**Background**

Vocational schools and university workshops want to make trial circuit boards in the classroom without etching chemicals. They buy by public tender, in lots that must be alike, and their own technicians do the repairs. They need an enclosed benchtop machine with three axes that mills, drills and routs copper-clad board from a desktop computer.

**Goals**

- Working area 300 × 300 mm, with 40 mm of cutter height.
- Feed 40 mm/s in the plane and 20 mm/s in height.
- Cutter speed 30,000 rpm at 100 W, for 3.175 mm shanks.
- Isolation gaps of 0.3 mm on stock blanks of 230 × 160 × 1.6 mm, which are seldom flat.
- On two-sided boards, both sides agree within 0.2 mm.
- Cutters push sideways with 10 N and down with 20 N. The table carries 2 kg.
- Pupils can watch the cut. If they open the door, the cutter stands within 0.5 s. After a tool change the job goes on from the same place.

**Constraints**

- At most 800 mm wide, 800 mm deep and 700 mm high when shut, and 90 kg.
- The door handle takes a pull of 50 N, and the top a leaning hand of 100 N.
- 230 V through a C14 inlet, 350 W; USB type B; a vacuum cleaner nozzle of 32 mm.
- Glass and copper dust must stay out of the room and away from live parts.
- IEC 60204-1 for the electrics and ISO 13850 for the emergency stop.
- Repairs with hand tools.
- 150 machines a year, at a middle price.
- The maker is a small machine builder with machining, sheet metal, welding, coating and wiring. It can call on foundries, moulders, extruders, board assemblers and catalogue suppliers.

**Design reasoning**

### What a 0.3 mm gap asks for

1. **Depth matters more than force.** A 30° cutter with a 0.2 mm tip cuts a gap of 0.2 + 2 × depth × tan 15°, so 0.3 mm allows a depth of 0.19 mm. The board's height must therefore be known everywhere. Force is small: 10 N at a radius of 1.59 mm takes 0.016 N m, and 100 W at 30,000 rpm gives 0.032 N m.

### Moving the board under a fixed bridge

2. **The table moves and the bridge stands.** A 310 mm table with 306 mm of stroke sweeps 616 mm, which the 700 mm cabinet holds. A moving bridge would need less depth, but would shift about 18 kg (estimate) where table and load are about 6.3 kg. The depth isn't wasted: the electrical bay stands over the table's rear travel.

3. **Columns make the bridge stiff.** The portal is 15 mm plate with an opening of 324 × 67 mm. Fore and aft, its two 138 mm legs have 2 × 138 × 15³/12 = 78,000 mm⁴. Two 20 mm columns, 85 mm deep, have 2.05 million mm⁴. Eight M8 screws and two dowels fix the bridge to the base.

4. **The base is 12 mm aluminium plate, about 16 kg.** The same plate in steel weighs 46 kg and would take the machine to about 100 kg, over the limit. A casting would need a pattern for only 150 machines a year.

### Driving without encoders

5. **X and Y share one drive.** A NEMA 23 stepper turns a 12 × 4 ball screw directly, at 600 rpm for 40 mm/s. At 8 microsteps a step is 2.5 µm. A belt on a 20-tooth, 2 mm pitch pulley would step 25 µm and yield more. Two 15 mm profile rails guide each axis.

6. **Z is slim, on one 12 mm rail.** Its carriages stand 54 mm apart. A side load of 10 N at the tip puts about 40 N on the lower one and 30 N on the upper, and its 50 mm reach in front of the rail adds 0.5 N m of twist. Carriages of this size are rated above 2,000 N and 10 N m, so one rail carries it, and a second would add width and mass. An 8 × 2 screw turns at 600 rpm for 20 mm/s. A spring (rate 0.22 N/mm, compressed 62 mm at mid stroke) gives 14 N, which balances the head of about 1.4 kg when power is off.

| Axis | Needed | Motor at speed (estimate) | Motor stalled |
|---|---|---|---|
| Y | 10 N cutting + 13 N for 6.3 kg at 2 m/s² | 700 N | 1.2 × 2π × 0.9/0.004 = 1,700 N |
| X | 10 N + 9 N for 4.7 kg | 700 N | 1,700 N |
| Z | 20 N down + 5 N of spring imbalance | 450 N | 0.42 × 2π × 0.9/0.002 = 1,190 N |

The reserve is deliberate, because a lost step would go unseen. A full stall in mid travel can put about 425 N on each M3 screw that holds the X and Y thrust bearings. The bearings' static rating against a stall is still to be confirmed with the supplier.

### Holding and measuring a bowed blank

7. **Pins, clamps and a probe.** Two 3 mm pins, 200 mm apart, locate the blank for both sides. A vacuum table would leak through every drilled hole, so four toe clamps hold the blank on a 3 mm phenolic backing. The clamps are brass with nylon screws, insulated from the table. A lead from one of them senses when the earthed cutter touches copper. That gives the tool's length and a height map of the blank.

8. **Clearances follow the clamps.** Their screws reach 145 mm above the bench, the portal's opening 149 mm and the bay's floor 156 mm. A second Z switch reports when the cutter is above them.

### Keeping dust in and hands out

9. **The cabinet is a bell of 1.5 mm steel sheet.** Laser cutting and folding need no tooling, and welded seams hold dust better than a bolted frame with panels. It carries no cutting load, so the axes are aligned in the open before it is lowered on. The front leans 35° from upright. Its door has a 390 × 333 mm window of 4 mm polycarbonate and swings 130°. Two 60 N gas springs then act 25 mm from the pivot and hold it up with 3 N m, against little more than 1 N m from its weight (estimate).

10. **Each axis has its own cover.** Fixed stainless strips close X and Z, with the sliders reaching round them past pile seals. A stainless roof covers the Y screw and rails. Behind the portal a tube with sixteen 6 mm holes draws off dust. The holes add up to 452 mm² against the bore's 804 mm², so the far ones still draw. A fan blows filtered air into the electrical bay, which is walled off from the cut.

11. **Stop and door do different things.** The emergency stop cuts the mains of both drive supplies. The door switch brakes the spindle and blocks the step signals, but leaves the axis motors powered. If it cut everything, the axes would lose their place at each tool change.

### Making

- **Sheet:** laser cut and folded. The cabinet is DC01, welded and powder coated. Strips, Y cover and tray are stainless 304, because dust is wiped off them.
- **Blocks, sliders and plates of the axes:** milled from 6061 and anodised.
- **Sawn stock:** the X side covers from angle and the suction tube.
- **Turned or bent:** weld bosses, handle and return spring.
- **Milled or routed from plastic sheet:** window and backing.
- **Bought:** rails, ball screws, bearings, couplings, motors, spindle, cable chain, gas springs, controls, supplies, drivers and safety relays. The controller board is made to order.

### Assembly and service

1. Fit feet, Y rails, drive, saddles, cover and table to the base.
2. Build the X and Z modules on the bench. Tighten each ball nut last, so that it finds the line of its screw.
3. Join portal, columns and modules, fit the cable chain, and set the bridge on its dowels.
4. Weld, coat and wire the cabinet.
5. Lower it onto two pins, drive six M5 screws from below, then mate the 35-way plug and fix the base's earth lead through the door.
6. Test earth, stop and door switch, home the axes and skim the backing.

The leads of the Z motor, spindle and Z switches run through the chain; the probe's lead runs free to the table. The rear cover carries no wires, the drive supplies come out on one carrier with four screws, and the Z module comes off with four once its chain end and leads are freed.

### Check against the brief

- **Size:** met; 710 × 713 × 622 mm over feet and fan screws, without the mains plug.
- **Mass:** estimated at 70 to 77 kg; to be weighed.
- **300 × 300 mm:** met, with 3 mm to spare at each end.
- **40 mm of height:** met; the stroke is 40 + 2 × 3 = 46 mm, with the same spare as X and Y. With 40 mm from buffer to buffer, the same soft limits would leave 34 mm. Engraving cutters are set 3 mm off the bottom of the shaft's bore, and drills and routers 5 mm, so that they reach the backing and pass the board at the lower limit. Only that limit keeps a drill off the table: at the buffer it would stand 2 mm deep in it.
- **Feeds:** 40 and 20 mm/s at 600 rpm; to be tested under load.
- **Spindle speed, power and shank:** met by the bought unit's rating.
- **0.3 mm gaps under 10 and 20 N:** to be tested.
- **Two-sided agreement:** pin play allows up to 0.1 mm; to be tested.
- **2 kg on the table:** met; about 5 N on each of four carriages, or up to 37 N on the nearest with the load centred on a corner; 15 mm carriages bear several kilonewtons.
- **View of the cut:** met past the sides of the head. From straight in front, its nose hides the tip if the eye looks down at more than 36°.
- **Cutter stopped in 0.5 s:** missed if the brake fails. With the brake 0.3 s is estimated; to be tested. The door has no lock, so this rests on the brake alone. Before release it needs a guard lock that frees it only when the spindle is sensed to stand, even if the brake has failed. Still to be worked out are the lock's place on sill and door, how standstill is sensed, the wiring of both, and how the door is freed when power is off. The model doesn't have this lock.
- **Place kept through a tool change:** to be tested; there are no encoders to confirm it.
- **Handle, 50 N:** against the open stop this is 50 × 375/(2 × 20) = 470 N on each stop screw, besides the gas springs' push. The bend reliefs of door and sill are the weak spots; to be tested.
- **Leaning hand, 100 N:** about 75 MPa in a roof rail, where DC01 yields at 140 MPa or more; the panel between the rails is to be tested.
- **Inlet and USB:** met. **Nozzle:** the tube's bore is 32 mm with no play; its mouth must be bored out to the largest nozzle, and the fit tested. **350 W:** to be measured.
- **Dust:** to be tested. Suction is behind the bridge, not at the cutter. The gaps of 1.5 and 2.5 mm round the door and top panel, the 1 mm slit under the rear panel and the motor well's 70 × 10 mm mouth there are open in the model, and need seals to hold dust when suction is off.
- **Standards:** to be assessed, including whether the spindle still brakes once the emergency stop has cut its supply.
- **Hand-tool repairs:** met for the Z module and drive supplies. The Y motor needs 21 mm to draw out and has 8 mm, so the cabinet must come off first; a safe way to lift it is to be worked out.
- **150 a year:** about three a week, without moulds or patterns; hours per machine are still to be estimated. **Lots alike:** not shown; tolerances and bought types must be fixed. **Price:** not costed.

design.py (build123d, millimetres) builds the pieces and their assembly, and ends with product, the parts list, where each made piece names the folder of its shop programs. Its other words: bodies: what moves as one, the first standing still; joins: how the copies of a body hold; joints: a tree, each at 0 in the pose drawn; stops: copies that meet at the end of a range; loops: pins that close a linkage; couples: gears, screws, belts and cables; springs: their two ends; cables: drawn only; order: each copy with the way it comes from, and how far; show: about six seconds of the product at work; bends: pressed aside as the other moves; carries: the load of its use; yearly: how many are made in a year; spec: the ratings, loads, sizes and flows of such a product; drives: what moves each axis; tools: tool points with their payload; unit: two parts of one bought reducer or screw. Part 1 of 5:

FILE: design.py
"""An enclosed benchtop circuit board mill with a fixed bridge and a moving table."""

import math
from functools import cache

from build123d import *


# ---- Cabinet. x to the right, y to the rear from the front face, z up from the bench
WIDTH = 700
DEPTH = 700
GROUND_GAP, BASE_T, BASE_INSET = 70, 12, 1
DECK = GROUND_GAP + BASE_T
CREASE, ROOF, LEAN = DECK + 112, DECK + 540, 35
SIN, COS = math.sin(math.radians(LEAN)), math.cos(math.radians(LEAN))
SLOPE_L = (ROOF - CREASE) / COS
BROW = SLOPE_L * SIN
SHEET, THIN, THICK = 1.5, 1, 2  # each is bent to an inside radius of its own thickness
FOLD, RELIEF = 2 * SHEET, 1.5
STRIP_W, SILL, SIDE_GAP, SEAM_GAP = 110, 156, 1.5, 2.5
JAMB, STRIP_X = WIDTH / 2 - STRIP_W, (WIDTH - STRIP_W) / 2
JAMB_D, SILL_D, RIM, BEND_CLEAR = 65, 28, 25, 8  # return flanges
RIM_X = WIDTH / 2 - 14
SHELL_SCREW_Y, SHELL_HOLE, COVER_HOLE = (70, 350, 630), 6, 5.5  # the holes are wide, for the welded shell
SHELL_PIN_Y, SHELL_PIN_HOLE, SHELL_PIN_SLOT = (210, 490), 5.5, 9  # two pins under the left wall set the cabinet on the base
REAR_PANEL_TOP, REAR_SCREW_Z, REAR_TOP_X, REAR_TOP_Z = 248, (268, 420, 570), (-110, 110), ROOF - 16
ROOF_RAIL_L, ROOF_RAIL_Y, ROOF_STUD_X, ROOF_STUD_IN, ROOF_STUD_HOLE = 646, (360, DEPTH - SHEET), (-180, 0, 180), 16, 6.5
FOOT_X, FOOT_Y = 330, (20, DEPTH - 20)
FOOT_PAD, FOOT_H, FOOT_STUD = 50, 21, 60
BADGE_W, BADGE_H, BADGE_X, BADGE_Z, BADGE_INSET = 106, 52, -289, 117, 5
PANEL_HOLE = 22.3  # IEC 60947-5-1, 22 mm controls
LAMP_S, LAMP_PITCH, UPPER_S, LOWER_S = 340, 38, 160, 81  # along the slope from the crease
LAMPS = [(-STRIP_X, LAMP_S + k * LAMP_PITCH) for k in (2, 1, 0)]
STOP_AT, START_AT, SELECTOR_AT, RESET_AT = (-STRIP_X, UPPER_S), (-STRIP_X, LOWER_S), (STRIP_X, UPPER_S), (STRIP_X, LOWER_S)
STOP_D, STOP_DISC_D, STOP_GUARD_D, STOP_GUARD_H, STOP_TRAVEL, BUTTON_TRAVEL = 35, 56, 72, 16, 5, 3

# ---- Door
DOOR_HALF, DOOR_L, DOOR_D = JAMB - SIDE_GAP, 450, 22
WINDOW_W, WINDOW_S, WINDOW_R = 390, (71, 404), 20
WINDOW_H, WINDOW_MID = WINDOW_S[1] - WINDOW_S[0], sum(WINDOW_S) / 2
PANE_T, PANE_SIDE, PANE_LAP, PANE_STUD_X = 4, 10, 22, (-180, -60, 60, 180)
PANE_STUD_S, GLAZING_BAR_W = WINDOW_H / 2 + 12, 20
HANDLE_L, HANDLE_S, HANDLE_D, HANDLE_H, HANDLE_R, HANDLE_THREAD = 146, 39, 9, 25, 12, 8
PIVOT_S, PIVOT_IN, PIVOT_HOLE, DOOR_SWING, DOOR_STOP_ARM = DOOR_L - 36, 11, 6.2, 130, 20
HINGE_T, HINGE_BUSH, HINGE_PLATE_T, STUD_SEAT_T, BOSS_D, SPIGOT_D = 8, 10, 3, 11, 14, 10
STRUT_L, STRUT_STROKE, STRUT_RISE, STRUT_THREAD, STRUT_ARM, STRUT_LEAD = 245, 90, 9, 10, 45, 10
STRUT_OPEN, STRUT_OUT = math.radians(DOOR_SWING + STRUT_LEAD), STRUT_L - 3  # the door meets its own stops before the gas springs are fully out
STRUT_BASE = STRUT_ARM * math.cos(STRUT_OPEN) + math.sqrt(STRUT_OUT**2 - (STRUT_ARM * math.sin(STRUT_OPEN)) ** 2)
STRUT_FOOT_S, STRUT_FOOT_IN = PIVOT_S - STRUT_BASE * math.cos(math.radians(STRUT_LEAD)), PIVOT_IN + STRUT_BASE * math.sin(math.radians(STRUT_LEAD))
STRUT_SHUT = math.hypot(PIVOT_S - STRUT_ARM - STRUT_FOOT_S, STRUT_FOOT_IN - PIVOT_IN)
STRUT_X = DOOR_HALF - SHEET - STUD_SEAT_T
BOSS_L, SPIGOT_L = JAMB - STRUT_X, SHEET + HINGE_PLATE_T
CATCH_X, DOOR_SWITCH_X, CATCH_Y, CATCH_PITCH, CATCH_H, CATCH_EAR = (-150, 150), 205, 14, 36, 14, 4

# ---- The axes. Each has a frame of its own: u along the screw from the fixed bearing, v across, h up from the rail seats
TRAVEL, Z_TRAVEL, OVERRUN, BUFFER_L, SEAT = 300, 40, 3, 10, 1
STROKE = TRAVEL + 2 * OVERRUN
Z_RISE = Z_TRAVEL / 2 + 2 * OVERRUN  # the head is drawn half its travel over the lower buffer, and this far under the upper one
RAIL_15 = dict(w=15, h=10, pitch=40, top=16, gap=4, wide=32, long=42, block=27, along=20, across=25, thread=4)  # miniature profile rail 15
RAIL_12 = dict(w=12, h=8, pitch=25, top=13, gap=3, wide=27, long=35, block=22, along=15, across=20, thread=3.5)  # miniature profile rail 12
RAIL_SINK = 4.5
NEMA_23 = dict(side=56.4, long=56, pitch=47.14, pilot=38.1, boss=1.6, shaft=6.35, reach=21, cap=5)
NEMA_17 = dict(side=42.3, long=40, pitch=31, pilot=22, boss=2, shaft=5, reach=24, cap=8)
SCREW_12 = dict(d=12, lead=4, journal=8, bearing=22, width=7, lock=14, lock_t=6, pitch=1, end=6.35, end_l=12, nut=24, nut_l=30, flange=40, flange_t=10, flats=30, circle=32, angle=45, bolt=4, coupling=20, coupling_l=25)  # ball screw 12 x 4, bearings 708
SCREW_8 = dict(d=8, lead=2, journal=6, bearing=17, width=6, lock=11, lock_t=5, pitch=0.75, end=5, end_l=9, nut=14, nut_l=12, flange=27, flange_t=4, flats=18, circle=21, angle=30, bolt=3, coupling=14, coupling_l=20)  # ball screw 8 x 2, bearings 706
IDLE_JOURNAL, IDLE_BEARING, IDLE_WIDTH, IDLE_IN = 6, 19, 6, 8  # bearing 626

# ---- Drive pieces that X and Y share
AXIS_H, BLOCK_W, BLOCK_H, BLOCK_L, FLANGE_T, IDLE_L = 21, 56, 36, 57, 8, 24
COUPLING_ROOM, Z_COUPLING_ROOM = 13, 8
BLOCK_FOOT_V, BLOCK_FOOT_U, BLOCK_TOP_V, BLOCK_TOP_U = 21, (-8, -26), 18, -21
RETAINER_T, RETAINER_SIZE, RETAINER_PITCH = 3, (34, 29), (24, 20)
SHIM = 0.3  # chosen from 0.1 to 0.5 at assembly, so that the retainer nips the outer rings
BRACKET_W, BRACKET_H, BRACKET_V, BRACKET_U, BRACKET_SINK = 36, (5, 37), 14, (16.5, 26), 2.5
NUT_BORE = SCREW_12["nut"] + 1  # the nut finds the line of its screw before it is screwed tight
NUT_SHIM = 0.5  # chosen from 0.2 to 0.8 at assembly, to the height of the X screw
FIRST_STOP = RETAINER_T + BUFFER_L
SEAL_H, SEAL_W = 8, 4

# ---- Home switches. Each senses with the face that looks away from its seat, at a stainless flag
SENSOR, SENSOR_SCREW_X, SENSOR_GAP = (30, 12, 6), (-19, -10), 1.5
SENSOR_REACH = SENSOR[2] + SENSOR_GAP
FLAG_W, FLAG_LEG, FLAG_FOOT, FLAG_SCREW = 26, 33, 17, (7, 12.5)

# ---- Y axis and table
SPINDLE_Y, Y_ORIGIN, Y_RAIL_V, Y_RAIL_L, Y_RAIL_U = 315, 577, 100, 535, 262
TABLE_W, TABLE_T, TABLE_H, TABLE_SCREW_V, BACKING_T = 310, 8, 41, 135, 3
SADDLE_L, SADDLE_SPAN, SADDLE_SCREW_U, SADDLE_H, SADDLE_POST = 200, 160, (-54, -18, 18, 54), 26, 14
SADDLE_V = (Y_RAIL_V - RAIL_15["wide"] / 2 - 2, TABLE_SCREW_V + SADDLE_POST / 2)
YOKE_W, YOKE_BODY, YOKE_SCREW_U, YOKE_SINK = 220, 148, (7, 23), 7
Y_COVER_W, Y_COVER_Y, Y_COVER_H, Y_COVER_LIP, Y_COVER_FOOT, Y_COVER_NOTCH = 252, (38, 627), TABLE_H - 1.5, 10, 17, 76
TABLE_U = Y_ORIGIN - SPINDLE_Y + TRAVEL / 2
Y_NUT = FIRST_STOP + SCREW_12["flange_t"] - (Y_ORIGIN - SPINDLE_Y - STROKE / 2)  # from the table's middle
Y_IDLE = FIRST_STOP + SCREW_12["flange_t"] + SCREW_12["nut_l"] + STROKE + BUFFER_L
PIN_D, PIN_L, PIN_V, PIN_SINK, BLANK = 3, 10, 100, 6, (160, 230, 1.6)  # the pins end under the board's upper copper, and pull out
TOE_U, TOE_V, TOE_ENDS, TOE_W, TOE_T, TOE_HEEL, TOE_SLOT = (65, 95, 125), 60, (-19, 31), 14, 4, 6, (-11, 21)
Y_SENSOR = (TABLE_U - TRAVEL - FLAG_W / 2, -125)

# ---- Bridge
PORTAL_Y, PORTAL_T, PORTAL_W, PORTAL_TOP, GATE_W, GATE_TOP = 440, 15, 600, 344, 324, 149
PORTAL_FOOT_X, PORTAL_DOWEL_X = (185, 280), 255
COLUMN_X, COLUMN_T, COLUMN_SCREW_Z, PORTAL_HOLE = 222, 20, (110, 193, 300), (13, 192, 4)
COLUMN_REAR, COLUMN_TOP, COLUMN_TAIL, COLUMN_FOOT_Y = 540, 330, 250, (480, 525)
SUCTION_D, SUCTION_WALL, SUCTION_X, SUCTION_PORT = 35, 1.5, (-315, 240), 40  # its bore takes a 32 vacuum nozzle
SUCTION_AT, SUCTION_HOLE, SUCTION_HOLE_X = (482, GATE_TOP + SUCTION_D / 2), 6, range(-150, 151, 20)
X_LEVEL, X_ORIGIN, X_MODULE_W, X_FLOOR, X_CAP_L, X_STRIP_W, X_LIP = 296, -189, 94, 8, 24, 62, 17
X_COVER_T, X_COVER_H, X_RAIL_V, X_RAIL_L = 3, BLOCK_H, 26, 455
SLIDER_L, SLIDER_SPAN, SLIDER_FOOT, SLIDER_WING, SLIDER_TOP, X_NUT = 132, 90, 24, (39, 43), 47, -8
X_IDLE = FIRST_STOP + SLIDER_L + STROKE + BUFFER_L
X_ENDS = (BLOCK_TOP_U - X_CAP_L / 2, X_IDLE + IDLE_L)
X_CAP_U, X_STRIP_H = (BLOCK_TOP_U, X_IDLE + IDLE_L / 2), SLIDER_WING[1] + 1
X_MOUNT_U, X_MOUNT_V, X_DOWEL_U, X_COVER_SCREW_U = (20, 130, 240, 350, 445), 9, (75, 380), (-10, 150, 310, 470)
X_HATCH_U = (FLANGE_T - BLOCK_L, X_ENDS[0])
HEAD_X, HEAD_OFFSET = -51, -43
SLIDER_U = HEAD_X - HEAD_OFFSET - X_ORIGIN
CARRIAGE_U, CARRIAGE_T, CARRIAGE_SCREW_U, CARRIAGE_SCREW_V = (-77, 37), 8, (-45, -10, 22), 39
CARRIAGE_ARM, X_GAP, TONGUE_PLAY = 72, X_STRIP_W + 4, 0.1
X_SENSOR_U, X_SENSOR_H = -X_ORIGIN - TRAVEL / 2 - FLAG_W / 2, 20
RAMP_U, RAMP_DROP, RAMP_SCREW_U, RAMP_SCREW_V = (-13, 39, 76), 7, (0, 30), 41
TRAY_W, TRAY_D, TRAY_LIP, TRAY_SCREW_X = 600, 62, 10, (-270, -150, 210, 270)
CHAIN_Y, CHAIN_W, CHAIN_H, CHAIN_PITCH, CHAIN_TURN, CHAIN_LOWER, CHAIN_UPPER, CHAIN_LOOP_X = 480, 30, 20, 25, 5, 9, 8, 140
CHAIN_LINKS, CHAIN_BEND, CHAIN_PLAY, CHAIN_PAD = CHAIN_LOWER + CHAIN_TURN + CHAIN_UPPER, 40, 2, 1
CHAIN_LANES = ((5, -8.5), (5, -2.5), (3, 3), (3, 7.5))  # each lead's diameter and its place across the chain
CHAIN_R = CHAIN_PITCH / 2 / math.sin(math.pi / CHAIN_TURN / 2)
CHAIN_Z = PORTAL_TOP + SHEET + CHAIN_H / 2
CHAIN_FEET, CHAIN_SCREW_V = [CHAIN_LOOP_X - (n - 0.5) * CHAIN_PITCH for n in (CHAIN_LOWER, CHAIN_UPPER)], 7

# ---- Z axis
Z_LEVEL, Z_MODULE_W, Z_BACK, Z_CHANNEL, Z_WALL_H, Z_ENDS = 436, 56, 6, 34, 27, (-42, 236)
Z_AXIS_H, Z_BLOCK_H, Z_RAIL_L, Z_RAIL_U, Z_MOUNT_U, Z_MOUNT_V = 23, 35, 145, 92, (80, 200), 22.5
Z_MOTOR_PLATE_T, Z_MOTOR_PLATE_V, Z_MOTOR_PLATE_H = 13, 24.5, (6, 22)
Z_STRIP_W, Z_COVER_W, Z_COVER_U, Z_COVER_SCREWS, Z_TAIL_SCREW = 30, 39, (-42, -7), ((-36, 12), (-14, 9)), (226, 8)
Z_RETAINER_SIZE, Z_RETAINER_PITCH, Z_FOOT_V, Z_FOOT_U, Z_TAIL_FOOT_U = (32, 24), (23, 14), 11, (-6, -28), (196, 224)
Z_SLIDER_TOP = FIRST_STOP + Z_RISE + SCREW_8["flange_t"]
Z_NUT_BORE = SCREW_8["nut"] + 0.5  # the nut finds the line of its screw before it is screwed tight
Z_SLIDER_END, Z_SLIDER_W, Z_WING, Z_POST_H, Z_CARRIAGE_U = 146, 54, (30, 34), 38, (68, 122)
Z_TAIL = Z_SLIDER_END + Z_TRAVEL / 2 + BUFFER_L
SPRING_D, SPRING_WIRE, SPRING_FREE, SPRING_COILS, SPRING_SEAT = 13, 1, 135, 26, 40
SPRING_L = Z_TAIL + SPRING_SEAT - Z_SLIDER_END
Z_GAP, Z_SENSOR_U, Z_SENSOR_H = Z_STRIP_W + 3, 46, 20
Z_FLAG_U, Z_CLEAR_U, EAR_ROOT = Z_SENSOR_U + Z_RISE - OVERRUN, (46, 75), 10
CHAIN_BRACKET_W, CHAIN_BRACKET_U, CHAIN_BRACKET_V = 56, (-22, -4), 22.5

# ---- Head
HEAD_W, NECK_W, HEAD_PLATE_T, HEAD_U, NOSE_U = 51, 36, 5, (56, 140), (231, 253)
SPINDLE_D, SPINDLE_H, SPINDLE_TOP, TIP_U = 28, 56, 80, 283  # the cutter is drawn pushed home, and just reaches the backing at the buffer; for work engraving cutters are set 3 further out, and drills and routers 5, to pass the board
HEAD_H = 2 * SPINDLE_H - Z_POST_H
HEAD_SCREW_U, HEAD_SCREW_V = (64, 104), 20.5
CLAMP_END, CLAMP_SCREW_U, CLAMP_SEAT_H, CLAMP_SLIT, LEAD_U, LEAD_HOLE, CAP_SCREW = 126, (84, 116), 47, 3, 73, 11, (11.5, 70.5)
CLAMP_SHOULDER, SPINDLE_SOCKET = 22, (7, 7, 6)  # M8 push-in socket: from the axis, bore, depth
NOSE_L, NOSE_SCREW, GUARD_T, GUARD_SINK, GUARD_SCREW_V = 15, (246, 13), 6, 3, (-7, 0, 7)
NOSE_H = HEAD_H + HEAD_PLATE_T

# ---- Electrical bay. Its frame is seen from behind: a to the left of the machine, b up, c to the rear
BULKHEAD_Y, BAY_FLOOR, BAY_LIP = 550, GATE_TOP + 7, 20
CLIP_H = 8.5
WALL_X = WIDTH / 2 - SHEET - CLIP_H
GROMMET_HOLE, GROMMETS = 9, {  # a lead to each
    "stop": (WALL_X, 220), "start": (WALL_X, 195), **{f"lamp {k}": (WALL_X, 470 - 15 * k) for k in range(len(LAMPS))},
    "door": (-WALL_X, 180), "reset": (-WALL_X, 196), "spindle off": (-WALL_X, 212), "selector": (-WALL_X, 228),
}
CONNECTOR_AT, CONNECTOR_THREAD, CONNECTOR_BACK, CONNECTOR_L = (318, 375), 28, 20, 45
PLATE_W, PLATE_Z, PLATE_OFF = 520, (250, 590), 10
PLATE_SCREWS = [(a, b) for a in (-245, 5, 245) for b in (PLATE_Z[0] + 12, PLATE_Z[1] - 12)]
CARRIER_AT, CARRIER_SIZE, CARRIER_PITCH, HEAD_CLEAR = (-132, 462), (244, 216), (230, 180), 10
SUPPLY_24 = dict(at=(-160, 522), size=(159, 97, 30), holes=(117, 77), thread=3, deep=2, ends=7)
SUPPLY_48 = dict(at=(-132, 412), size=(215, 115, 30), holes=(150, 50), thread=4, deep=4, ends=9)
DRIVERS, SPINDLE_DRIVER_AT, DRIVER_SIZE, DRIVER_PITCH, DRIVER_EAR = [(35 + 85 * k, 505) for k in range(3)], (205, 335), (76, 118, 34), 110, 3
BOARD_AT, BOARD_SIZE, BOARD_PITCH, BOARD_OFF = (85, 350), (140, 110, 1.6), (130, 100), 10
DIN_AT, DIN_L, DIN_PITCH = (-130, 300), 250, 220
TERMINALS, LOGIC_SUPPLY = (-220, (60, 50, 45, 30)), (-168, (35, 90, 58, 43))  # on the rail: a, then width, length, height and the height of the terminals
AXIS_CONTACTOR, SPINDLE_CONTACTOR = ((a, (45, 58, 62, 47)) for a in (-125, -79))
STOP_RELAY, DOOR_RELAY = ((a, (22.5, 99, 118, 80)) for a in (-42, -19))
FAN_AT, FAN_PITCH, INLET_AT, INLET_CUT, INLET_PITCH, USB_AT = (-100, 202), 71.5, (-260, 200), (27.5, 47.5), 40, (90, 210)
VENT_AT, VENT_SLOT, VENT_PITCH = (0, 550), (60, 4), (70, 10)
INLET_EARTH, ONWARD_EARTH, PLATE_EARTH, TOP_EARTH, LUG_T = (-205, 178), (-175, 178), (-235, 340), (70, 650), 1.2
DOOR_EARTH, DOOR_WALL_EARTH, BASE_EARTH, BASE_WALL_EARTH = (-150, 438), (400, 520), (-270, 360), (300, 130)


def frame(origin, x_dir, z_dir):
    return Location(Plane(origin, x_dir, z_dir))


FRONT = frame((0, 0, 0), (1, 0, 0), (0, -1, 0))
SLOPE = frame((0, 0, CREASE), (1, 0, 0), (0, -COS, SIN))
Y_FRAME = frame((0, Y_ORIGIN, DECK - SEAT), (0, -1, 0), (0, 0, 1))
X_FRAME = frame((X_ORIGIN, PORTAL_Y - X_FLOOR, X_LEVEL), (1, 0, 0), (0, -1, 0))
Z_SEAT_Y = PORTAL_Y - X_FLOOR - SLIDER_TOP - CARRIAGE_T - Z_BACK
Z_FRAME = frame((HEAD_X, Z_SEAT_Y, Z_LEVEL), (0, 0, -1), (0, -1, 0))
BULKHEAD = frame((0, BULKHEAD_Y, 0), (-1, 0, 0), (0, 1, 0))
BAY = BULKHEAD * Pos(0, 0, PLATE_OFF + THICK)
REAR = frame((0, DEPTH, 0), (-1, 0, 0), (0, 1, 0))

# ---- Features that the pieces share
PITCH = {3: 0.5, 4: 0.7, 5: 0.8, 6: 1, 8: 1.25}
CORE = {3: 2.5, 4: 3.3, 5: 4.2, 6: 5, 8: 6.8}
CLEAR = {3: 3.4, 4: 4.5, 5: 5.5, 6: 6.6, 8: 9}
COUNTERBORE = {3: 6, 4: 7.6, 5: 9.5, 8: 14}
CLINCH = {3: (4.2, 6.3, 1.5), 4: (5.4, 7.9, 2), 5: (6.4, 8.7, 2)}  # hole, body, height
FLANGE_NUT = {4: (7, 10, 4.6), 6: (10, 14.2, 6)}  # flats, flange, height
STANDOFF_HOLE, STUD_CLEAR, DOWEL, DOWEL_SLOT, LEAD_IN = {3: 4.2, 4: 7.1}, 7, 5, 9, 0.5
BOND, SLIP = 0.02, 0.03  # the play of a pin in retaining compound, and of one that pulls out
LOW, HIGH = (Align.CENTER, Align.CENTER, Align.MIN), (Align.CENTER, Align.CENTER, Align.MAX)
FACING = {"+z": (0, 0, 0), "-z": (180, 0, 0), "+x": (0, 90, 0), "-x": (0, -90, 0), "+y": (-90, 0, 0), "-y": (90, 0, 0)}


def on(face, points):
    """Places on a face that looks the named way: z points out of the metal."""
    return [Location(tuple(p), FACING[face]) for p in points]


def both(value):
    return (-value, value)


def grid(across, along, x=0, y=0):
    return [(x + a, y + b) for a in both(across / 2) for b in both(along / 2)]


def at_z(points, z):
    return [(x, y, z) for x, y in points]


def point(place, *xyz):
    return (place * Pos(*xyz)).position


def block(x, y, z, radius=0, mode=Mode.ADD):
    """A box between pairs of limits; radius rounds its upright corners."""
    with BuildPart() as box:
        with Locations((sum(x) / 2, sum(y) / 2, sum(z) / 2)):
            Box(abs(x[1] - x[0]), abs(y[1] - y[0]), abs(z[1] - z[0]))
        if radius:
            fillet(box.edges().filter_by(Axis.Z), radius)
    add(box.part, mode=mode)


def pocket(x, y, z, radius=0):
    block(x, y, z, radius, Mode.SUBTRACT)


def turned(profile, places=(Location(),), mode=Mode.ADD):
    """A round body from (radius, z) points, at each place."""
    with BuildPart() as body:
        with BuildSketch(Plane.XZ):
            Polygon(*profile, align=None)
        revolve(axis=Axis.Z)
    add([place * body.part for place in places], mode=mode)


def drilled(places, d, depth):
    with Locations(*places):
        Cylinder(d / 2, depth, align=HIGH, mode=Mode.SUBTRACT)


def blind_tapped(places, m, depth):
    """Thread to depth, with the tap drill three pitches deeper."""
    core, floor = CORE[m] / 2, depth + 3 * PITCH[m]
    turned([(0, 0), (m / 2, 0), (m / 2, -depth), (core, -depth), (core, -floor), (0, -floor - core * math.tan(math.radians(20)))], places, Mode.SUBTRACT)


def counterbored(places, m, sink, depth):
    drilled(places, COUNTERBORE[m], sink)
    drilled(places, CLEAR[m], depth)


def countersunk(places, m, depth):
    """For ISO 10642 heads."""
    mouth, hole = 1.12 * m, CLEAR[m] / 2
    turned([(0, 0), (mouth, 0), (hole, hole - mouth), (hole, -depth), (0, -depth)], places, Mode.SUBTRACT)


def bored(places, d, depth):
    """A seat with a lead-in chamfer."""
    turned([(0, 0), (d / 2 + LEAD_IN, 0), (d / 2, -LEAD_IN), (d / 2, -depth), (0, -depth)], places, Mode.SUBTRACT)


def slotted(places, long, wide, depth):
    """Slots along each place's x."""
    with BuildSketch() as slot:
        SlotOverall(long, wide)
    for place in places:
        extrude(place * slot.sketch, -depth, mode=Mode.SUBTRACT)


def folded(corners, t):
    """The section of a bent sheet that lies on the left of a line through the corners."""
    line = [Vector(*c) for c in corners]
    lefts = [Vector(0, 0, 1).cross(b - a).normalized() for a, b in zip(line, line[1:])]
    mitres = [lefts[0], *((p + q) / (1 + p.dot(q)) for p, q in zip(lefts, lefts[1:])), lefts[-1]]
    other = [c + m * t for c, m in zip(line, mitres)]
    with BuildSketch() as section:
        Polygon(*[(p.X, p.Y) for p in line + other[::-1]], align=None)
        for k in range(1, len(line) - 1):
            inside, outside = (other[k], line[k]) if lefts[k - 1].cross(lefts[k]).Z > 0 else (line[k], other[k])
            fillet(section.vertices().sort_by_distance(inside)[0], t)
            fillet(section.vertices().sort_by_distance(outside)[0], 2 * t)
    return section.sketch


def flange(start, end, out, inward, height, t=SHEET, mitres=(0, 0)):
    """Bends a flange up along start to end, which lie on the sheet's outer face where the bend begins."""
    start, end, out, inward = (Vector(v) for v in (start, end, out, inward))
    along, root = (end - start).normalized(), out * 2 * t + inward * 2 * t
    extrude(Plane(start, out, out.cross(inward)) * folded([(-t, 0), (2 * t, 0), (2 * t, 3 * t)], t), (end - start).length, dir=along)
    rise = inward * (height - 2 * t)
    corners = [start + root, end + root]
    corners += [end + root + rise - inward * mitres[1], end + root + rise - along * mitres[1]] if mitres[1] else [end + root + rise]
    corners += [start + root + rise + along * mitres[0], start + root + rise - inward * mitres[0]] if mitres[0] else [start + root + rise]
    extrude(Face(Wire.make_polygon(corners)), t, dir=-out)


def rail_holes(rail, length, middle=0):
    count = int((length - 10) // rail["pitch"]) + 1
    return [middle + (k - (count - 1) / 2) * rail["pitch"] for k in range(count)]


def carriage_holes(rail, places):
    return [hole for u, v in places for hole in grid(rail["along"], rail["across"], u, v)]


def nut_holes(screw, h=0):
    turn = math.radians(screw["angle"])
    return grid(screw["circle"] * math.cos(turn), screw["circle"] * math.sin(turn), 0, h)


def at_u(points, u):
    return [(u, v, h) for v, h in points]


# ---- Hole patterns that two pieces share
DRIVE_FEET = [(u, v) for u in BLOCK_FOOT_U for v in both(BLOCK_FOOT_V)]
MOTOR_HOLES, RETAINER_HOLES = grid(NEMA_23["pitch"], NEMA_23["pitch"], 0, AXIS_H), grid(*RETAINER_PITCH, 0, AXIS_H)
BRACKET_HOLES = [(u, v) for u in BRACKET_U for v in both(BRACKET_V)]
Y_RAIL_HOLES = [(u, v) for v in both(Y_RAIL_V) for u in rail_holes(RAIL_15, Y_RAIL_L, Y_RAIL_U)]
Y_BLOCK_FEET = DRIVE_FEET + [(Y_IDLE + IDLE_L / 2, v) for v in both(BLOCK_FOOT_V)]
SADDLE_HOLES = carriage_holes(RAIL_15, [(u, 0) for u in both(SADDLE_SPAN / 2)])
TABLE_HOLES = [(u, v) for v in both(TABLE_SCREW_V) for u in SADDLE_SCREW_U]
YOKE_HOLES = [(u, v) for u in YOKE_SCREW_U for v in both(Y_RAIL_V)]
Y_COVER_HOLES = [(x, y) for x in both(Y_RAIL_V) for y in (Y_COVER_Y[0] - 10, Y_COVER_Y[1] + 10)]
TOE_HOLES = [(side * u, v) for side in both(1) for u in TOE_U for v in both(TOE_V)]
SENSOR_HOLES, FLAG_HOLES = [(x, 0) for x in SENSOR_SCREW_X], [(x, -FLAG_SCREW[1]) for x in both(FLAG_SCREW[0])]
PIN_HOLES = [(0, v) for v in both(PIN_V)]
X_RAIL_U = X_IDLE / 2
X_RAIL_HOLES = [(u, v) for v in both(X_RAIL_V) for u in rail_holes(RAIL_15, X_RAIL_L, X_RAIL_U)]
X_BLOCK_FEET = DRIVE_FEET + [(X_CAP_U[1], v) for v in both(BLOCK_FOOT_V)]
X_MOUNT_HOLES = [(u, v) for u in X_MOUNT_U for v in both(X_MOUNT_V)]
X_CAP_HOLES = [(u, v) for u in X_CAP_U for v in both(BLOCK_TOP_V)]
X_HATCH_HOLES = [(sum(X_HATCH_U) / 2, v) for v in both(BLOCK_TOP_V)]
X_CARRIAGES = grid(SLIDER_SPAN, 2 * X_RAIL_V)
CARRIAGE_HOLES = [(u, v) for u in CARRIAGE_SCREW_U for v in both(CARRIAGE_SCREW_V)]
RAMP_HOLES = [(u, v) for u in RAMP_SCREW_U for v in both(RAMP_SCREW_V)]
Z_MOUNT_HOLES = [(u, v) for u in Z_MOUNT_U for v in both(Z_MOUNT_V)]
Z_RAIL_HOLES = [(u, 0) for u in rail_holes(RAIL_12, Z_RAIL_L, Z_RAIL_U)]
Z_CARRIAGE_HOLES = carriage_holes(RAIL_12, [(u, 0) for u in Z_CARRIAGE_U])
Z_BLOCK_FEET, Z_TAIL_FEET = ([(u, v) for u in us for v in both(Z_FOOT_V)] for us in (Z_FOOT_U, Z_TAIL_FOOT_U))
Z_MOTOR_HOLES, Z_RETAINER_HOLES = grid(NEMA_17["pitch"], NEMA_17["pitch"], 0, Z_AXIS_H), grid(*Z_RETAINER_PITCH, 0, Z_AXIS_H)
Z_MOTOR_PLATE_HOLES = [(v, h) for v in both(Z_MOTOR_PLATE_V) for h in Z_MOTOR_PLATE_H]
Z_COVER_HOLES = [(u, side * v) for u, v in Z_COVER_SCREWS for side in both(1)]
Z_TAIL_HOLES = [(Z_TAIL_SCREW[0], v) for v in both(Z_TAIL_SCREW[1])]
CHAIN_BRACKET_HOLES = [(u, v) for u in CHAIN_BRACKET_U[:1] for v in both(CHAIN_BRACKET_V)]
HEAD_HOLES, CLAMP_HOLES = ([(u, v) for u in us for v in both(HEAD_SCREW_V)] for us in (HEAD_SCREW_U, CLAMP_SCREW_U))
CAP_HOLES = [(v, CAP_SCREW[1]) for v in both(CAP_SCREW[0])]
NOSE_HOLES = [(NOSE_SCREW[0], v) for v in both(NOSE_SCREW[1])]
GUARD_HOLES = [(v, NOSE_H + NOSE_L / 2) for v in GUARD_SCREW_V]
PORTAL_MID = PORTAL_Y + PORTAL_T / 2
BRIDGE_FEET = [(s * x, PORTAL_MID) for s in both(1) for x in PORTAL_FOOT_X] + [(x, y) for x in both(COLUMN_X) for y in COLUMN_FOOT_Y]
BRIDGE_DOWELS = [(x, PORTAL_MID) for x in both(PORTAL_DOWEL_X)]
COLUMN_HOLES = [(x, z) for x in both(COLUMN_X) for z in COLUMN_SCREW_Z]
TRAY_HOLES = [(x, PORTAL_MID + 3) for x in TRAY_SCREW_X]
CHAIN_HOLES = [[(x, CHAIN_Y + v) for v in both(CHAIN_SCREW_V)] for x in CHAIN_FEET]
SHELL_HOLES = [(x, y) for x in both(RIM_X) for y in SHELL_SCREW_Y]
SHELL_PINS = [(-RIM_X, y) for y in SHELL_PIN_Y]
FEET = [(x, y) for x in both(FOOT_X) for y in FOOT_Y]
REAR_HOLES = [(x, z) for x in both(RIM_X) for z in REAR_SCREW_Z] + [(x, REAR_TOP_Z) for x in REAR_TOP_X]
ROOF_STUDS = [(x, y - ROOF_STUD_IN) for y in ROOF_RAIL_Y for x in ROOF_STUD_X]
PANE_STUDS = [(x, s) for s in both(PANE_STUD_S) for x in PANE_STUD_X]
BADGE_HOLES = grid(BADGE_W - 2 * BADGE_INSET, BADGE_H - 2 * BADGE_INSET)
SILL_HOLES = [(x + d, CATCH_Y) for x in (*CATCH_X, DOOR_SWITCH_X) for d in both(CATCH_PITCH / 2)]
SUPPLY_24_HOLES, SUPPLY_48_HOLES = (grid(*s["holes"], *s["at"]) for s in (SUPPLY_24, SUPPLY_48))
DRIVER_HOLES = [(a, b + d) for a, b in (*DRIVERS, SPINDLE_DRIVER_AT) for d in both(DRIVER_PITCH / 2)]
BOARD_HOLES, FAN_HOLES, CARRIER_HOLES = grid(*BOARD_PITCH, *BOARD_AT), grid(FAN_PITCH, FAN_PITCH, *FAN_AT), grid(*CARRIER_PITCH, *CARRIER_AT)
DIN_HOLES, INLET_HOLES = ([(a + d, b) for d in both(p / 2)] for (a, b), p in ((DIN_AT, DIN_PITCH), (INLET_AT, INLET_PITCH)))
BOARD_PLUGS = {
    "supply": (-50, 46), "y": (-25, 46), "z": (0, 46), "x": (25, 46), "spindle": (48, 46), "fan": (-62, 24), "relay": (-62, -8), "door": (-62, -24), "lamps": (62, 14), "probe": (62, -16),
    "usb": (-50, -46), "y home": (-31, -46), "selector": (-15, -46), "x home": (1, -46), "start": (17, -46), "z home": (33, -46), "z clear": (49, -46),
}


# ==== Cabinet
def up_slope(s, inward=0):
    return tuple(point(SLOPE, 0, s, -inward))[1:]


def through_slope(points):
    return [SLOPE * Pos(x, s, 0) for x, s in points]


def jamb_plane(x):
    """Across the cabinet at x, with its origin on the door's pivot: its x runs up the slope, and its y inward."""
    return Plane((x, *up_slope(PIVOT_S, PIVOT_IN)), (0, SIN, COS), (-1, 0, 0))


def hinge_openings():
    """The pivot, the gas spring's boss, and the slot whose end stops the door."""
    play = (CLEAR[8] - 8) / 2
    with BuildSketch() as openings:
        Circle(PIVOT_HOLE / 2)
        with Locations((STRUT_FOOT_S - PIVOT_S, STRUT_FOOT_IN - PIVOT_IN)):
            Circle(SPIGOT_D / 2 + 0.1)
        with BuildLine(mode=Mode.PRIVATE):
            arc = CenterArc((0, 0), DOOR_STOP_ARM, 0, DOOR_SWING - math.degrees(play / DOOR_STOP_ARM))
        SlotArc(arc, CLEAR[8])
    return openings.sketch


@cache
def make_front_frame():
    """Sill and both control strips in one blank, running up the slope and back over the roof."""
    along, inward = Vector(0, SIN, COS), Vector(0, COS, -SIN)
    with BuildPart() as part:
        extrude(Plane.YZ * folded([(DEPTH, ROOF), (BROW, ROOF), (0, CREASE), (0, DECK)], SHEET), WIDTH / 2, both=True)
        pocket(both(JAMB), (-1, DEPTH), (SILL - FOLD, ROOF))
        for side in both(1):
            pocket((side * JAMB, side * (JAMB - RELIEF)), (-1, FOLD), (SILL - FOLD - 1, SILL))
            with Locations(SLOPE * Pos(side * JAMB, SLOPE_L / 2, 0)):
                Box(2 * FOLD, SLOPE_L - 2 * BEND_CLEAR, 2 * FOLD, mode=Mode.SUBTRACT)
            with Locations(*through_slope([(side * JAMB, s) for s in (BEND_CLEAR - RELIEF / 2, SLOPE_L - BEND_CLEAR + RELIEF / 2)])):
                Box(2 * FOLD + 2, RELIEF, 2 * FOLD, mode=Mode.SUBTRACT)
            start = point(SLOPE, side * (JAMB + FOLD), BEND_CLEAR, 0)
            flange(start, start + along * (SLOPE_L - 2 * BEND_CLEAR), (-side, 0, 0), inward, JAMB_D, mitres=(JAMB_D - BEND_CLEAR,) * 2)
        flange((RELIEF - JAMB, 0, SILL - FOLD), (JAMB - RELIEF, 0, SILL - FOLD), (0, 0, 1), (0, 1, 0), SILL_D)
        drilled(through_slope([*LAMPS, STOP_AT, START_AT, SELECTOR_AT, RESET_AT]), PANEL_HOLE, SHEET)
        drilled(on("-y", [(BADGE_X + x, 0, BADGE_Z + z) for x, z in BADGE_HOLES]), 3.1, SHEET)
        drilled(on("+z", at_z(SILL_HOLES, SILL)), CLINCH[3][0], SHEET)
        for x in (-JAMB, JAMB + SHEET):
            extrude(jamb_plane(x) * hinge_openings(), SHEET, dir=(-1, 0, 0), mode=Mode.SUBTRACT)
    return part.part


@cache
def make_right_side_panel():
    """Its front and top edges are corner-welded to the frame and ground flush."""
    x, rear = WIDTH / 2, DEPTH - SHEET
    knee, brow = (SHEET * math.tan(math.radians(a / 2)) for a in (LEAN, 90 - LEAN))
    with BuildPart() as part:
        with BuildSketch(Plane.YZ.offset(x)) as web:
            Polygon((SHEET, DECK + FOLD), (rear - FOLD, DECK + FOLD), (rear - FOLD, ROOF - SHEET), (BROW + brow, ROOF - SHEET), (SHEET, CREASE - knee), align=None)
            fillet([v for v in web.vertices() if v.X < BROW + FOLD and v.Y > SILL], SHEET)
        extrude(amount=-SHEET)
        flange((x, SHEET, DECK + FOLD), (x, rear - FOLD - RELIEF, DECK + FOLD), (0, 0, -1), (-1, 0, 0), RIM, mitres=(0, RIM - FOLD - 1))
        flange((x, rear - FOLD, DECK + FOLD + RELIEF), (x, rear - FOLD, ROOF - SHEET), (0, 1, 0), (-1, 0, 0), RIM, mitres=(RIM - FOLD - 1, 0))
        drilled(on("-z", [(RIM_X, y, DECK) for y in SHELL_SCREW_Y]), CLINCH[5][0], SHEET)
        drilled(on("+y", [(RIM_X, rear, z) for z in REAR_SCREW_Z]), CLINCH[4][0], SHEET)
    return part.part


@cache
def make_left_side_panel():
    with BuildPart() as part:
        add(mirror(make_right_side_panel(), Plane.YZ, mode=Mode.PRIVATE))
        drilled(on("-x", [(-WIDTH / 2, *SUCTION_AT)]), SUCTION_PORT, SHEET)
        front, rear = on("+z", at_z(SHELL_PINS, DECK + SHEET))
        drilled([front], SHELL_PIN_HOLE, SHEET)
        slotted([rear * Rot(0, 0, 90)], SHELL_PIN_SLOT, SHELL_PIN_HOLE, SHEET)
    return part.part


@cache
def make_roof_rail():
    with BuildPart() as part:
        extrude(Plane.YZ * folded([(0, -RIM), (0, 0), (-RIM, 0)], SHEET), ROOF_RAIL_L / 2, both=True)
        drilled(on("+z", [(x, -ROOF_STUD_IN, 0) for x in ROOF_STUD_X]), ROOF_STUD_HOLE, SHEET)
        drilled(on("+y", [(x, 0, REAR_TOP_Z - ROOF + SHEET) for x in REAR_TOP_X]), CLINCH[4][0], SHEET)
    return part.part


@cache
def make_top_panel():
    seam = DOOR_L + SEAM_GAP
    with BuildPart() as part:
        extrude(Plane.YZ * folded([(DEPTH, ROOF), (BROW, ROOF), up_slope(seam), up_slope(seam, DOOR_D)], SHEET), DOOR_HALF, both=True)
    return part.part


@cache
def make_door():
    """In the slope's frame: x across, y up the slope from the crease, z outward."""
    lip, top = CREASE - SILL - SEAM_GAP, DOOR_L - BEND_CLEAR
    with BuildPart() as part:
        extrude(Plane.YZ * folded([(DOOR_L, -DOOR_D), (DOOR_L, 0), (0, 0), (-lip * COS, -lip * SIN)], SHEET), DOOR_HALF, both=True)
        for side in both(1):
            pocket((side * DOOR_HALF, side * (DOOR_HALF - FOLD)), (BEND_CLEAR, top), (-FOLD, 1))
            for s in (BEND_CLEAR - RELIEF, top):
                pocket((side * DOOR_HALF, side * (DOOR_HALF - FOLD - 1)), (s, s + RELIEF), (-FOLD, 1))
            x = side * (DOOR_HALF - FOLD)
            flange((x, BEND_CLEAR, 0), (x, top, 0), (side, 0, 0), (0, 0, -1), DOOR_D, mitres=(DOOR_D - BEND_CLEAR, 0))
        pocket(both(WINDOW_W / 2), WINDOW_S, (-FOLD, 1), WINDOW_R)
        drilled(on("+z", [(x, HANDLE_S, 0) for x in both(HANDLE_L / 2)]), CLEAR[4], SHEET)
        drilled(on("+x", [(x, s, -PIVOT_IN) for x in (DOOR_HALF, SHEET - DOOR_HALF) for s in (PIVOT_S, PIVOT_S + DOOR_STOP_ARM)]), CLEAR[8], SHEET)
    return part.part


@cache
def make_hinge_block():
    """Carries the pivot bush at its origin, the stop screw above it and the gas spring's ball stud below."""
    end, across = 9, both(PIVOT_IN - FOLD)
    with BuildPart() as part:
        block((-STRUT_ARM - end, DOOR_STOP_ARM + end), across, (0, STUD_SEAT_T), 2)
        pocket((end - STRUT_ARM, DOOR_STOP_ARM + end), across, (HINGE_T, STUD_SEAT_T))
        drilled(on("+z", [(0, 0, HINGE_T)]), HINGE_BUSH, HINGE_T)
        drilled(on("+z", [(DOOR_STOP_ARM, 0, HINGE_T)]), 8, HINGE_T)
        drilled(on("+z", [(-STRUT_ARM, 0, STUD_SEAT_T)]), 6, STUD_SEAT_T)
    return part.part


@cache
def make_hinge_plate():
    """Doubles the jamb from the pivot to the gas spring's foot."""
    head, edge, land = DOOR_STOP_ARM + 12, FOLD + 0.5 - PIVOT_IN, 13
    foot_s, foot_in = STRUT_FOOT_S - PIVOT_S, STRUT_FOOT_IN - PIVOT_IN
    with BuildPart() as part:
        with BuildSketch() as outline:
            Polygon((head, edge), (head, head), (foot_s - land, foot_in + land), (foot_s - land, foot_in - land), (-head, edge), align=None)
            fillet(outline.vertices(), 5)
        extrude(amount=HINGE_PLATE_T)
        extrude(hinge_openings(), HINGE_PLATE_T, dir=(0, 0, 1), mode=Mode.SUBTRACT)
    return part.part


@cache
def make_weld_boss():
    """Its spigot passes the jamb and is welded behind the hinge plate; the thread stops well short of that seam."""
    end = BOSS_L + SPIGOT_L
    with BuildPart() as part:
        turned([(3, 0), (BOSS_D / 2, 0), (BOSS_D / 2, BOSS_L), (SPIGOT_D / 2, BOSS_L), (SPIGOT_D / 2, end - LEAD_IN), (SPIGOT_D / 2 - LEAD_IN, end), (3, end)])
        drilled(on("+z", [(0, 0, end)]), CLEAR[6], end - STRUT_THREAD)
    return part.part


@cache
def make_window():
    with BuildPart() as part:
        block(both(WINDOW_W / 2 + PANE_SIDE), both(WINDOW_H / 2 + PANE_LAP), (0, PANE_T), 5)
        drilled(on("+z", at_z(PANE_STUDS, PANE_T)), STUD_CLEAR, PANE_T)
    return part.part


@cache
def make_glazing_bar():
    with BuildPart() as part:
        block(both(WINDOW_W / 2), both(GLAZING_BAR_W / 2), (0, SHEET), 3)
        drilled(on("+z", [(x, 0, SHEET) for x in PANE_STUD_X]), CLEAR[4], SHEET)
    return part.part


@cache
def make_handle():
    half = HANDLE_L / 2
    with BuildPart() as part:
        with BuildLine(Plane.XZ) as path:
            FilletPolyline((-half, 0), (-half, HANDLE_H), (half, HANDLE_H), (half, 0), radius=HANDLE_R)
        with BuildSketch():
            with Locations((-half, 0)):
                Circle(HANDLE_D / 2)
        sweep(path=path.line)
        blind_tapped(on("-z", [(x, 0, 0) for x in both(half)]), 4, HANDLE_THREAD)
    return part.part


@cache
def make_badge():
    with BuildPart() as part:
        block(both(BADGE_W / 2), both(BADGE_H / 2), (0, THIN), 3)
        drilled(on("+z", at_z(BADGE_HOLES, THIN)), 3.1, THIN)
    return part.part


@cache
def make_rear_panel():
    """Welded in; it carries all that has wires, so that the cover over it comes off free."""
    with BuildPart() as part:
        with BuildSketch():
            with Locations((0, (DECK + 1 + REAR_PANEL_TOP) / 2)):
                RectangleRounded(WIDTH, REAR_PANEL_TOP - DECK - 1, 2)
            with Locations(FAN_AT):
                Circle(38, mode=Mode.SUBTRACT)
            with Locations(INLET_AT):
                RectangleRounded(*INLET_CUT, 1.5, mode=Mode.SUBTRACT)  # IEC 60320 C14 inlet with switch and fuse
        extrude(amount=-SHEET)
        drilled(on("+z", at_z(FAN_HOLES, 0)), CLEAR[4], SHEET)
        drilled(on("+z", at_z(INLET_HOLES, 0)), CLEAR[3], SHEET)
        drilled(on("+z", at_z([USB_AT], 0)), PANEL_HOLE, SHEET)
    return part.part


@cache
def make_rear_cover():
    """The seats of its screws are left bare, and earth it."""
    low, high = REAR_PANEL_TOP + 1, ROOF - SHEET
    with BuildPart() as part:
        with BuildSketch():
            with Locations((0, (low + high) / 2)):
                RectangleRounded(WIDTH, high - low, 2)
            with Locations(VENT_AT):
                with GridLocations(*VENT_PITCH, 7, 5):
                    SlotOverall(*VENT_SLOT, mode=Mode.SUBTRACT)
        extrude(amount=-SHEET)
        drilled(on("+z", at_z(REAR_HOLES, 0)), COVER_HOLE, SHEET)
    return part.part


@cache
def make_bulkhead():
    """Wall and floor of the electrical bay, in its frame, welded in from side to side; the table runs under the floor."""
    top, rear, half = ROOF - SHEET, DEPTH - SHEET - BULKHEAD_Y, WIDTH / 2 - SHEET
    lip, across = WIDTH / 2 - RIM - 1, Plane((0, 0, 0), (0, 1, 0), (1, 0, 0))
    with BuildPart() as part:
        extrude(across * folded([(BAY_FLOOR, rear - FOLD - RELIEF), (BAY_FLOOR, 0), (top, 0), (top, RIM)], SHEET), half, both=True)
        block(both(lip), (BAY_FLOOR, BAY_FLOOR + SHEET), (rear - FOLD - RELIEF, rear - FOLD))
        flange((-lip, BAY_FLOOR + SHEET, rear - FOLD), (lip, BAY_FLOOR + SHEET, rear - FOLD), (0, 0, 1), (0, -1, 0), BAY_LIP)
        for points, d in ((PLATE_SCREWS, STANDOFF_HOLE[4]), (GROMMETS.values(), GROMMET_HOLE), ([CONNECTOR_AT], CONNECTOR_THREAD + 0.3)):
            drilled(on("+z", at_z(points, SHEET)), d, SHEET)
    return part.part

@cache
def make_electrical_plate():
    with BuildPart() as part:
        block(both(PLATE_W / 2), PLATE_Z, (-THICK, 0), 5)
        for points, d in ((PLATE_SCREWS, CLEAR[4]), (SUPPLY_24_HOLES + SUPPLY_48_HOLES, HEAD_CLEAR), (DRIVER_HOLES + DIN_HOLES + CARRIER_HOLES, CLINCH[4][0]), (BOARD_HOLES, STANDOFF_HOLE[3])):
            drilled(on("+z", at_z(points, 0)), d, THICK)
    return part.part


@cache
def make_supply_carrier():
    """Both drive supplies come out on it, by four screws on the open side."""
    with BuildPart() as part:
        block(*([middle + d for d in both(size / 2)] for middle, size in zip(CARRIER_AT, CARRIER_SIZE)), (0, THICK), 5)
        for points, d in ((CARRIER_HOLES + SUPPLY_48_HOLES, CLEAR[4]), (SUPPLY_24_HOLES, CLEAR[3])):
            drilled(on("+z", at_z(points, THICK)), d, THICK)
    return part.part


@cache
def make_controller_board():
    with BuildPart() as part:
        block(both(BOARD_SIZE[0] / 2), both(BOARD_SIZE[1] / 2), (0, BOARD_SIZE[2]))
        drilled(on("+z", at_z(grid(*BOARD_PITCH), BOARD_SIZE[2])), 3.2, BOARD_SIZE[2])
    return part.part


# ==== Base and bridge
def y_to_deck(points, z=DECK):
    return [(v, Y_ORIGIN - u, z) for u, v in points]


@cache
def make_base_plate():
    seat = (DECK - SEAT, DECK)
    with BuildPart() as part:
        block(both(WIDTH / 2 - BASE_INSET), (BASE_INSET, DEPTH - BASE_INSET), (GROUND_GAP, DECK), 2)
        for v in both(Y_RAIL_V):  # rail seats
            pocket([v + d for d in both(RAIL_15["w"] / 2 + 0.05)], [Y_ORIGIN - Y_RAIL_U + d for d in both(Y_RAIL_L / 2 + 8)], seat, 6)
        flange_y = Y_ORIGIN + BLOCK_L - FLANGE_T
        pocket(both(BLOCK_W / 2 + 0.05), (Y_ORIGIN - 8, flange_y + 8), seat, 6)
        pocket(both(BLOCK_W / 2 + 0.05), (Y_ORIGIN - Y_IDLE - IDLE_L - 8, Y_ORIGIN - Y_IDLE + 8), seat, 6)
        pocket(both(BLOCK_W / 2 + 7), (flange_y - 1, DEPTH + 10), (GROUND_GAP + 2.5, DECK), 6)  # the motor's well, open so that it draws out to the rear
        blind_tapped(on("+z", y_to_deck(Y_RAIL_HOLES, DECK - SEAT)), 3, 7)
        drilled(on("+z", y_to_deck([(Y_SENSOR[0] + u, Y_SENSOR[1]) for u in SENSOR_SCREW_X])), 3, BASE_T)
        drilled(on("+z", y_to_deck(Y_BLOCK_FEET)), CLEAR[5], BASE_T)
        for points, d in ((SHELL_HOLES, SHELL_HOLE), (BRIDGE_FEET, CLEAR[8]), (FEET, 8), ([BASE_EARTH, *Y_COVER_HOLES], 4), (SHELL_PINS, DOWEL + BOND), (BRIDGE_DOWELS[:1], DOWEL + SLIP)):
            drilled(on("+z", at_z(points, DECK)), d, BASE_T)
        slotted(on("+z", at_z(BRIDGE_DOWELS[1:], DECK)), DOWEL_SLOT, DOWEL + SLIP, BASE_T)
    return part.part


@cache
def make_portal():
    """x across, y up from the bench, z toward the front; its face is z = 0."""
    on_module = lambda points: [(X_ORIGIN + u, X_LEVEL + v, 0) for u, v in points]
    with BuildPart() as part:
        block(both(PORTAL_W / 2), (DECK, PORTAL_TOP), (-PORTAL_T, 0))
        pocket(both(GATE_W / 2), (0, GATE_TOP), (-PORTAL_T, 0), 5.5)  # round corners
        drilled(on("+z", on_module(X_MOUNT_HOLES)), CLEAR[5], PORTAL_T)
        drilled(on("+z", on_module([(u, 0) for u in X_DOWEL_U])), DOWEL + BOND, PORTAL_T)
        counterbored(on("+z", at_z(COLUMN_HOLES, 0)), 8, 8.5, PORTAL_T)
        drilled(on("+z", [(*PORTAL_HOLE[:2], 0)]), PORTAL_HOLE[2], PORTAL_T)
        blind_tapped(on("-y", [(x, DECK, PORTAL_Y - y) for x, y in BRIDGE_FEET if y == PORTAL_MID]), 8, 16)
        drilled(on("-y", [(x, DECK, PORTAL_Y - y) for x, y in BRIDGE_DOWELS]), DOWEL + BOND, 12)
        blind_tapped(on("+y", [(x, PORTAL_TOP, PORTAL_Y - y) for x, y in TRAY_HOLES]), 4, 8)
    return part.part


@cache
def make_column():
    """x to the rear, y up, z across."""
    front = PORTAL_Y + PORTAL_T
    with BuildPart() as part:
        with BuildSketch():
            Polygon((front, DECK), (COLUMN_REAR, DECK), (COLUMN_REAR, COLUMN_TAIL), (front + 40, COLUMN_TOP), (front, COLUMN_TOP), align=None)
        extrude(amount=COLUMN_T / 2, both=True)
        blind_tapped(on("-x", [(front, z, 0) for z in COLUMN_SCREW_Z]), 8, 16)
        blind_tapped(on("-y", [(y, DECK, 0) for y in COLUMN_FOOT_Y]), 8, 16)
        drilled(on("+z", [(*SUCTION_AT, COLUMN_T / 2)]), SUCTION_D + 0.2, COLUMN_T)
    return part.part


@cache
def make_suction_tube():
    """Behind the portal's opening: its row of holes draws the dust off the work, and keeps the cabinet under suction."""
    with BuildPart() as part:
        with BuildSketch(Plane.YZ.offset(SUCTION_X[0])):
            Circle(SUCTION_D / 2)
            Circle(SUCTION_D / 2 - SUCTION_WALL, mode=Mode.SUBTRACT)
        extrude(amount=SUCTION_X[1] - SUCTION_X[0])
        drilled(on("-z", [(x, 0, -SUCTION_D / 2) for x in SUCTION_HOLE_X]), SUCTION_HOLE, SUCTION_D / 4)
    return part.part


@cache
def make_chain_tray():
    with BuildPart() as part:
        extrude(Plane.YZ * folded([(PORTAL_Y - SHEET, TRAY_LIP), (PORTAL_Y - SHEET, 0), (PORTAL_Y + TRAY_D, 0), (PORTAL_Y + TRAY_D, TRAY_LIP)], SHEET), TRAY_W / 2, both=True)
        drilled(on("+z", at_z(TRAY_HOLES, SHEET)), CLEAR[4], SHEET)
        drilled(on("+z", at_z(CHAIN_HOLES[0], SHEET)), CLEAR[3], SHEET)
    return part.part


# ==== Drive pieces of X and Y
@cache
def make_drive_block():
    """Seats the fixed bearings and pilots the motor; the coupling is tightened through its window."""
    pair, neck = 2 * SCREW_12["width"], FLANGE_T - BLOCK_L
    with BuildPart() as part:
        block((neck, 0), both(BLOCK_W / 2), (0, BLOCK_H))
        block((-BLOCK_L, neck), both(BLOCK_W / 2), [AXIS_H + d for d in both(BLOCK_W / 2)])
        pocket((neck, -pair - 3), both(COUPLING_ROOM), (AXIS_H - COUPLING_ROOM, BLOCK_H), 4.5)
        bored(on("+x", [(0, 0, AXIS_H)]), SCREW_12["bearing"], pair + SHIM)
        drilled(on("+x", [(0, 0, AXIS_H)]), 18, pair + 8)
        bored(on("-x", [(-BLOCK_L, 0, AXIS_H)]), NEMA_23["pilot"] + 0.05, 2.5)
        drilled(on("-x", [(-BLOCK_L, 0, AXIS_H)]), 24, FLANGE_T + 5)
        drilled(on("-x", at_u(MOTOR_HOLES, -BLOCK_L)), 4, FLANGE_T)
        blind_tapped(on("+x", at_u(RETAINER_HOLES, 0)), 3, 7)
        blind_tapped(on("-z", at_z(DRIVE_FEET, 0)), 5, 11)
        blind_tapped(on("+z", [(BLOCK_TOP_U, v, BLOCK_H) for v in both(BLOCK_TOP_V)]), 4, 10)
        blind_tapped(on("+z", at_z(X_HATCH_HOLES, BLOCK_H)), 3, 7)
    return part.part


@cache
def make_idle_block():
    with BuildPart() as part:
        block((0, IDLE_L), both(BLOCK_W / 2), (0, BLOCK_H))
        bored(on("+x", [(IDLE_L, 0, AXIS_H)]), IDLE_BEARING, IDLE_L - IDLE_IN + 2)
        drilled(on("+x", [(IDLE_L, 0, AXIS_H)]), 14, IDLE_L)
        blind_tapped(on("-z", [(IDLE_L / 2, v, 0) for v in both(BLOCK_FOOT_V)]), 5, 11)
        blind_tapped(on("+z", [(IDLE_L / 2, v, BLOCK_H) for v in both(BLOCK_TOP_V)]), 4, 10)
    return part.part


def retainer(size, pitch, hole):
    with BuildPart() as part:
        block(both(size[0] / 2), both(size[1] / 2), (0, RETAINER_T), 3)
        drilled(on("+z", [(0, 0, RETAINER_T)]), hole, RETAINER_T)
        drilled(on("+z", at_z(grid(*pitch), RETAINER_T)), CLEAR[3], RETAINER_T)
    return part.part


@cache
def make_bearing_retainer():
    return retainer(RETAINER_SIZE, RETAINER_PITCH, 17)


def nut_seat():
    bored(on("-x", [(0, 0, AXIS_H)]), NUT_BORE, SCREW_12["nut_l"])
    blind_tapped(on("-x", at_u(nut_holes(SCREW_12, AXIS_H), 0)), 4, 8)


@cache
def make_nut_bracket():
    with BuildPart() as part:
        block((0, SCREW_12["nut_l"]), both(BRACKET_W / 2), BRACKET_H)
        nut_seat()
        blind_tapped(on("+z", at_z(BRACKET_HOLES, BRACKET_H[1])), 4, 8)
    return part.part


@cache
def make_nut_shim():
    with BuildPart() as part:
        block((BRACKET_U[0] - 4, SCREW_12["nut_l"]), both(BRACKET_W / 2), (0, NUT_SHIM), 1)
        drilled(on("+z", at_z(BRACKET_HOLES, NUT_SHIM)), CLEAR[4], NUT_SHIM)
    return part.part


@cache
def make_switch_flag():
    """Its foot is screwed on at z = 0, and its leg passes over the switch."""
    with BuildPart() as part:
        extrude(Plane.YZ * folded([(0, -FLAG_LEG), (0, 0), (-FLAG_FOOT, 0)], THIN), FLAG_W / 2, both=True)
        drilled(on("+z", at_z(FLAG_HOLES, 0)), CLEAR[3], THIN)
    return part.part


# ==== Table
@cache
def make_saddle():
    """About its rail: the foot lies on the carriages, and the post reaches round the Y cover to the table."""
    ends, seat, (inner, outer) = both(SADDLE_L / 2), RAIL_15["top"], (v - Y_RAIL_V for v in SADDLE_V)
    with BuildPart() as part:
        block(ends, (inner, outer), (seat, SADDLE_H))
        block(ends, (outer - SADDLE_POST, outer), (SADDLE_H, TABLE_H))
        counterbored(on("+z", at_z(SADDLE_HOLES, SADDLE_H)), 3, SADDLE_H - seat - 5, SADDLE_H)
        drilled(on("+z", [(side * (Y_NUT + u), 0, SADDLE_H) for side in both(1) for u in YOKE_SCREW_U]), 5, SADDLE_H)
        blind_tapped(on("+z", [(u, TABLE_SCREW_V - Y_RAIL_V, TABLE_H) for u in SADDLE_SCREW_U]), 5, 14)
        blind_tapped(on("+y", [(u, outer, SEAT + SENSOR_REACH - h) for u, h in FLAG_HOLES]), 3, 7)
    return part.part


@cache
def make_nut_yoke():
    """Carries the Y nut between the saddles, under the cover."""
    ends = (0, SCREW_12["nut_l"])
    with BuildPart() as part:
        block(ends, both(YOKE_BODY / 2), BRACKET_H)
        block(ends, both(YOKE_W / 2), (SADDLE_H, BRACKET_H[1]))
        fillet([e for e in part.edges().filter_by(Axis.X) if e.center().Z == SADDLE_H and abs(e.center().Y) < YOKE_W / 2], 6.5)
        nut_seat()
        counterbored(on("+z", at_z(YOKE_HOLES, BRACKET_H[1])), 5, YOKE_SINK, BRACKET_H[1] - SADDLE_H)
    return part.part
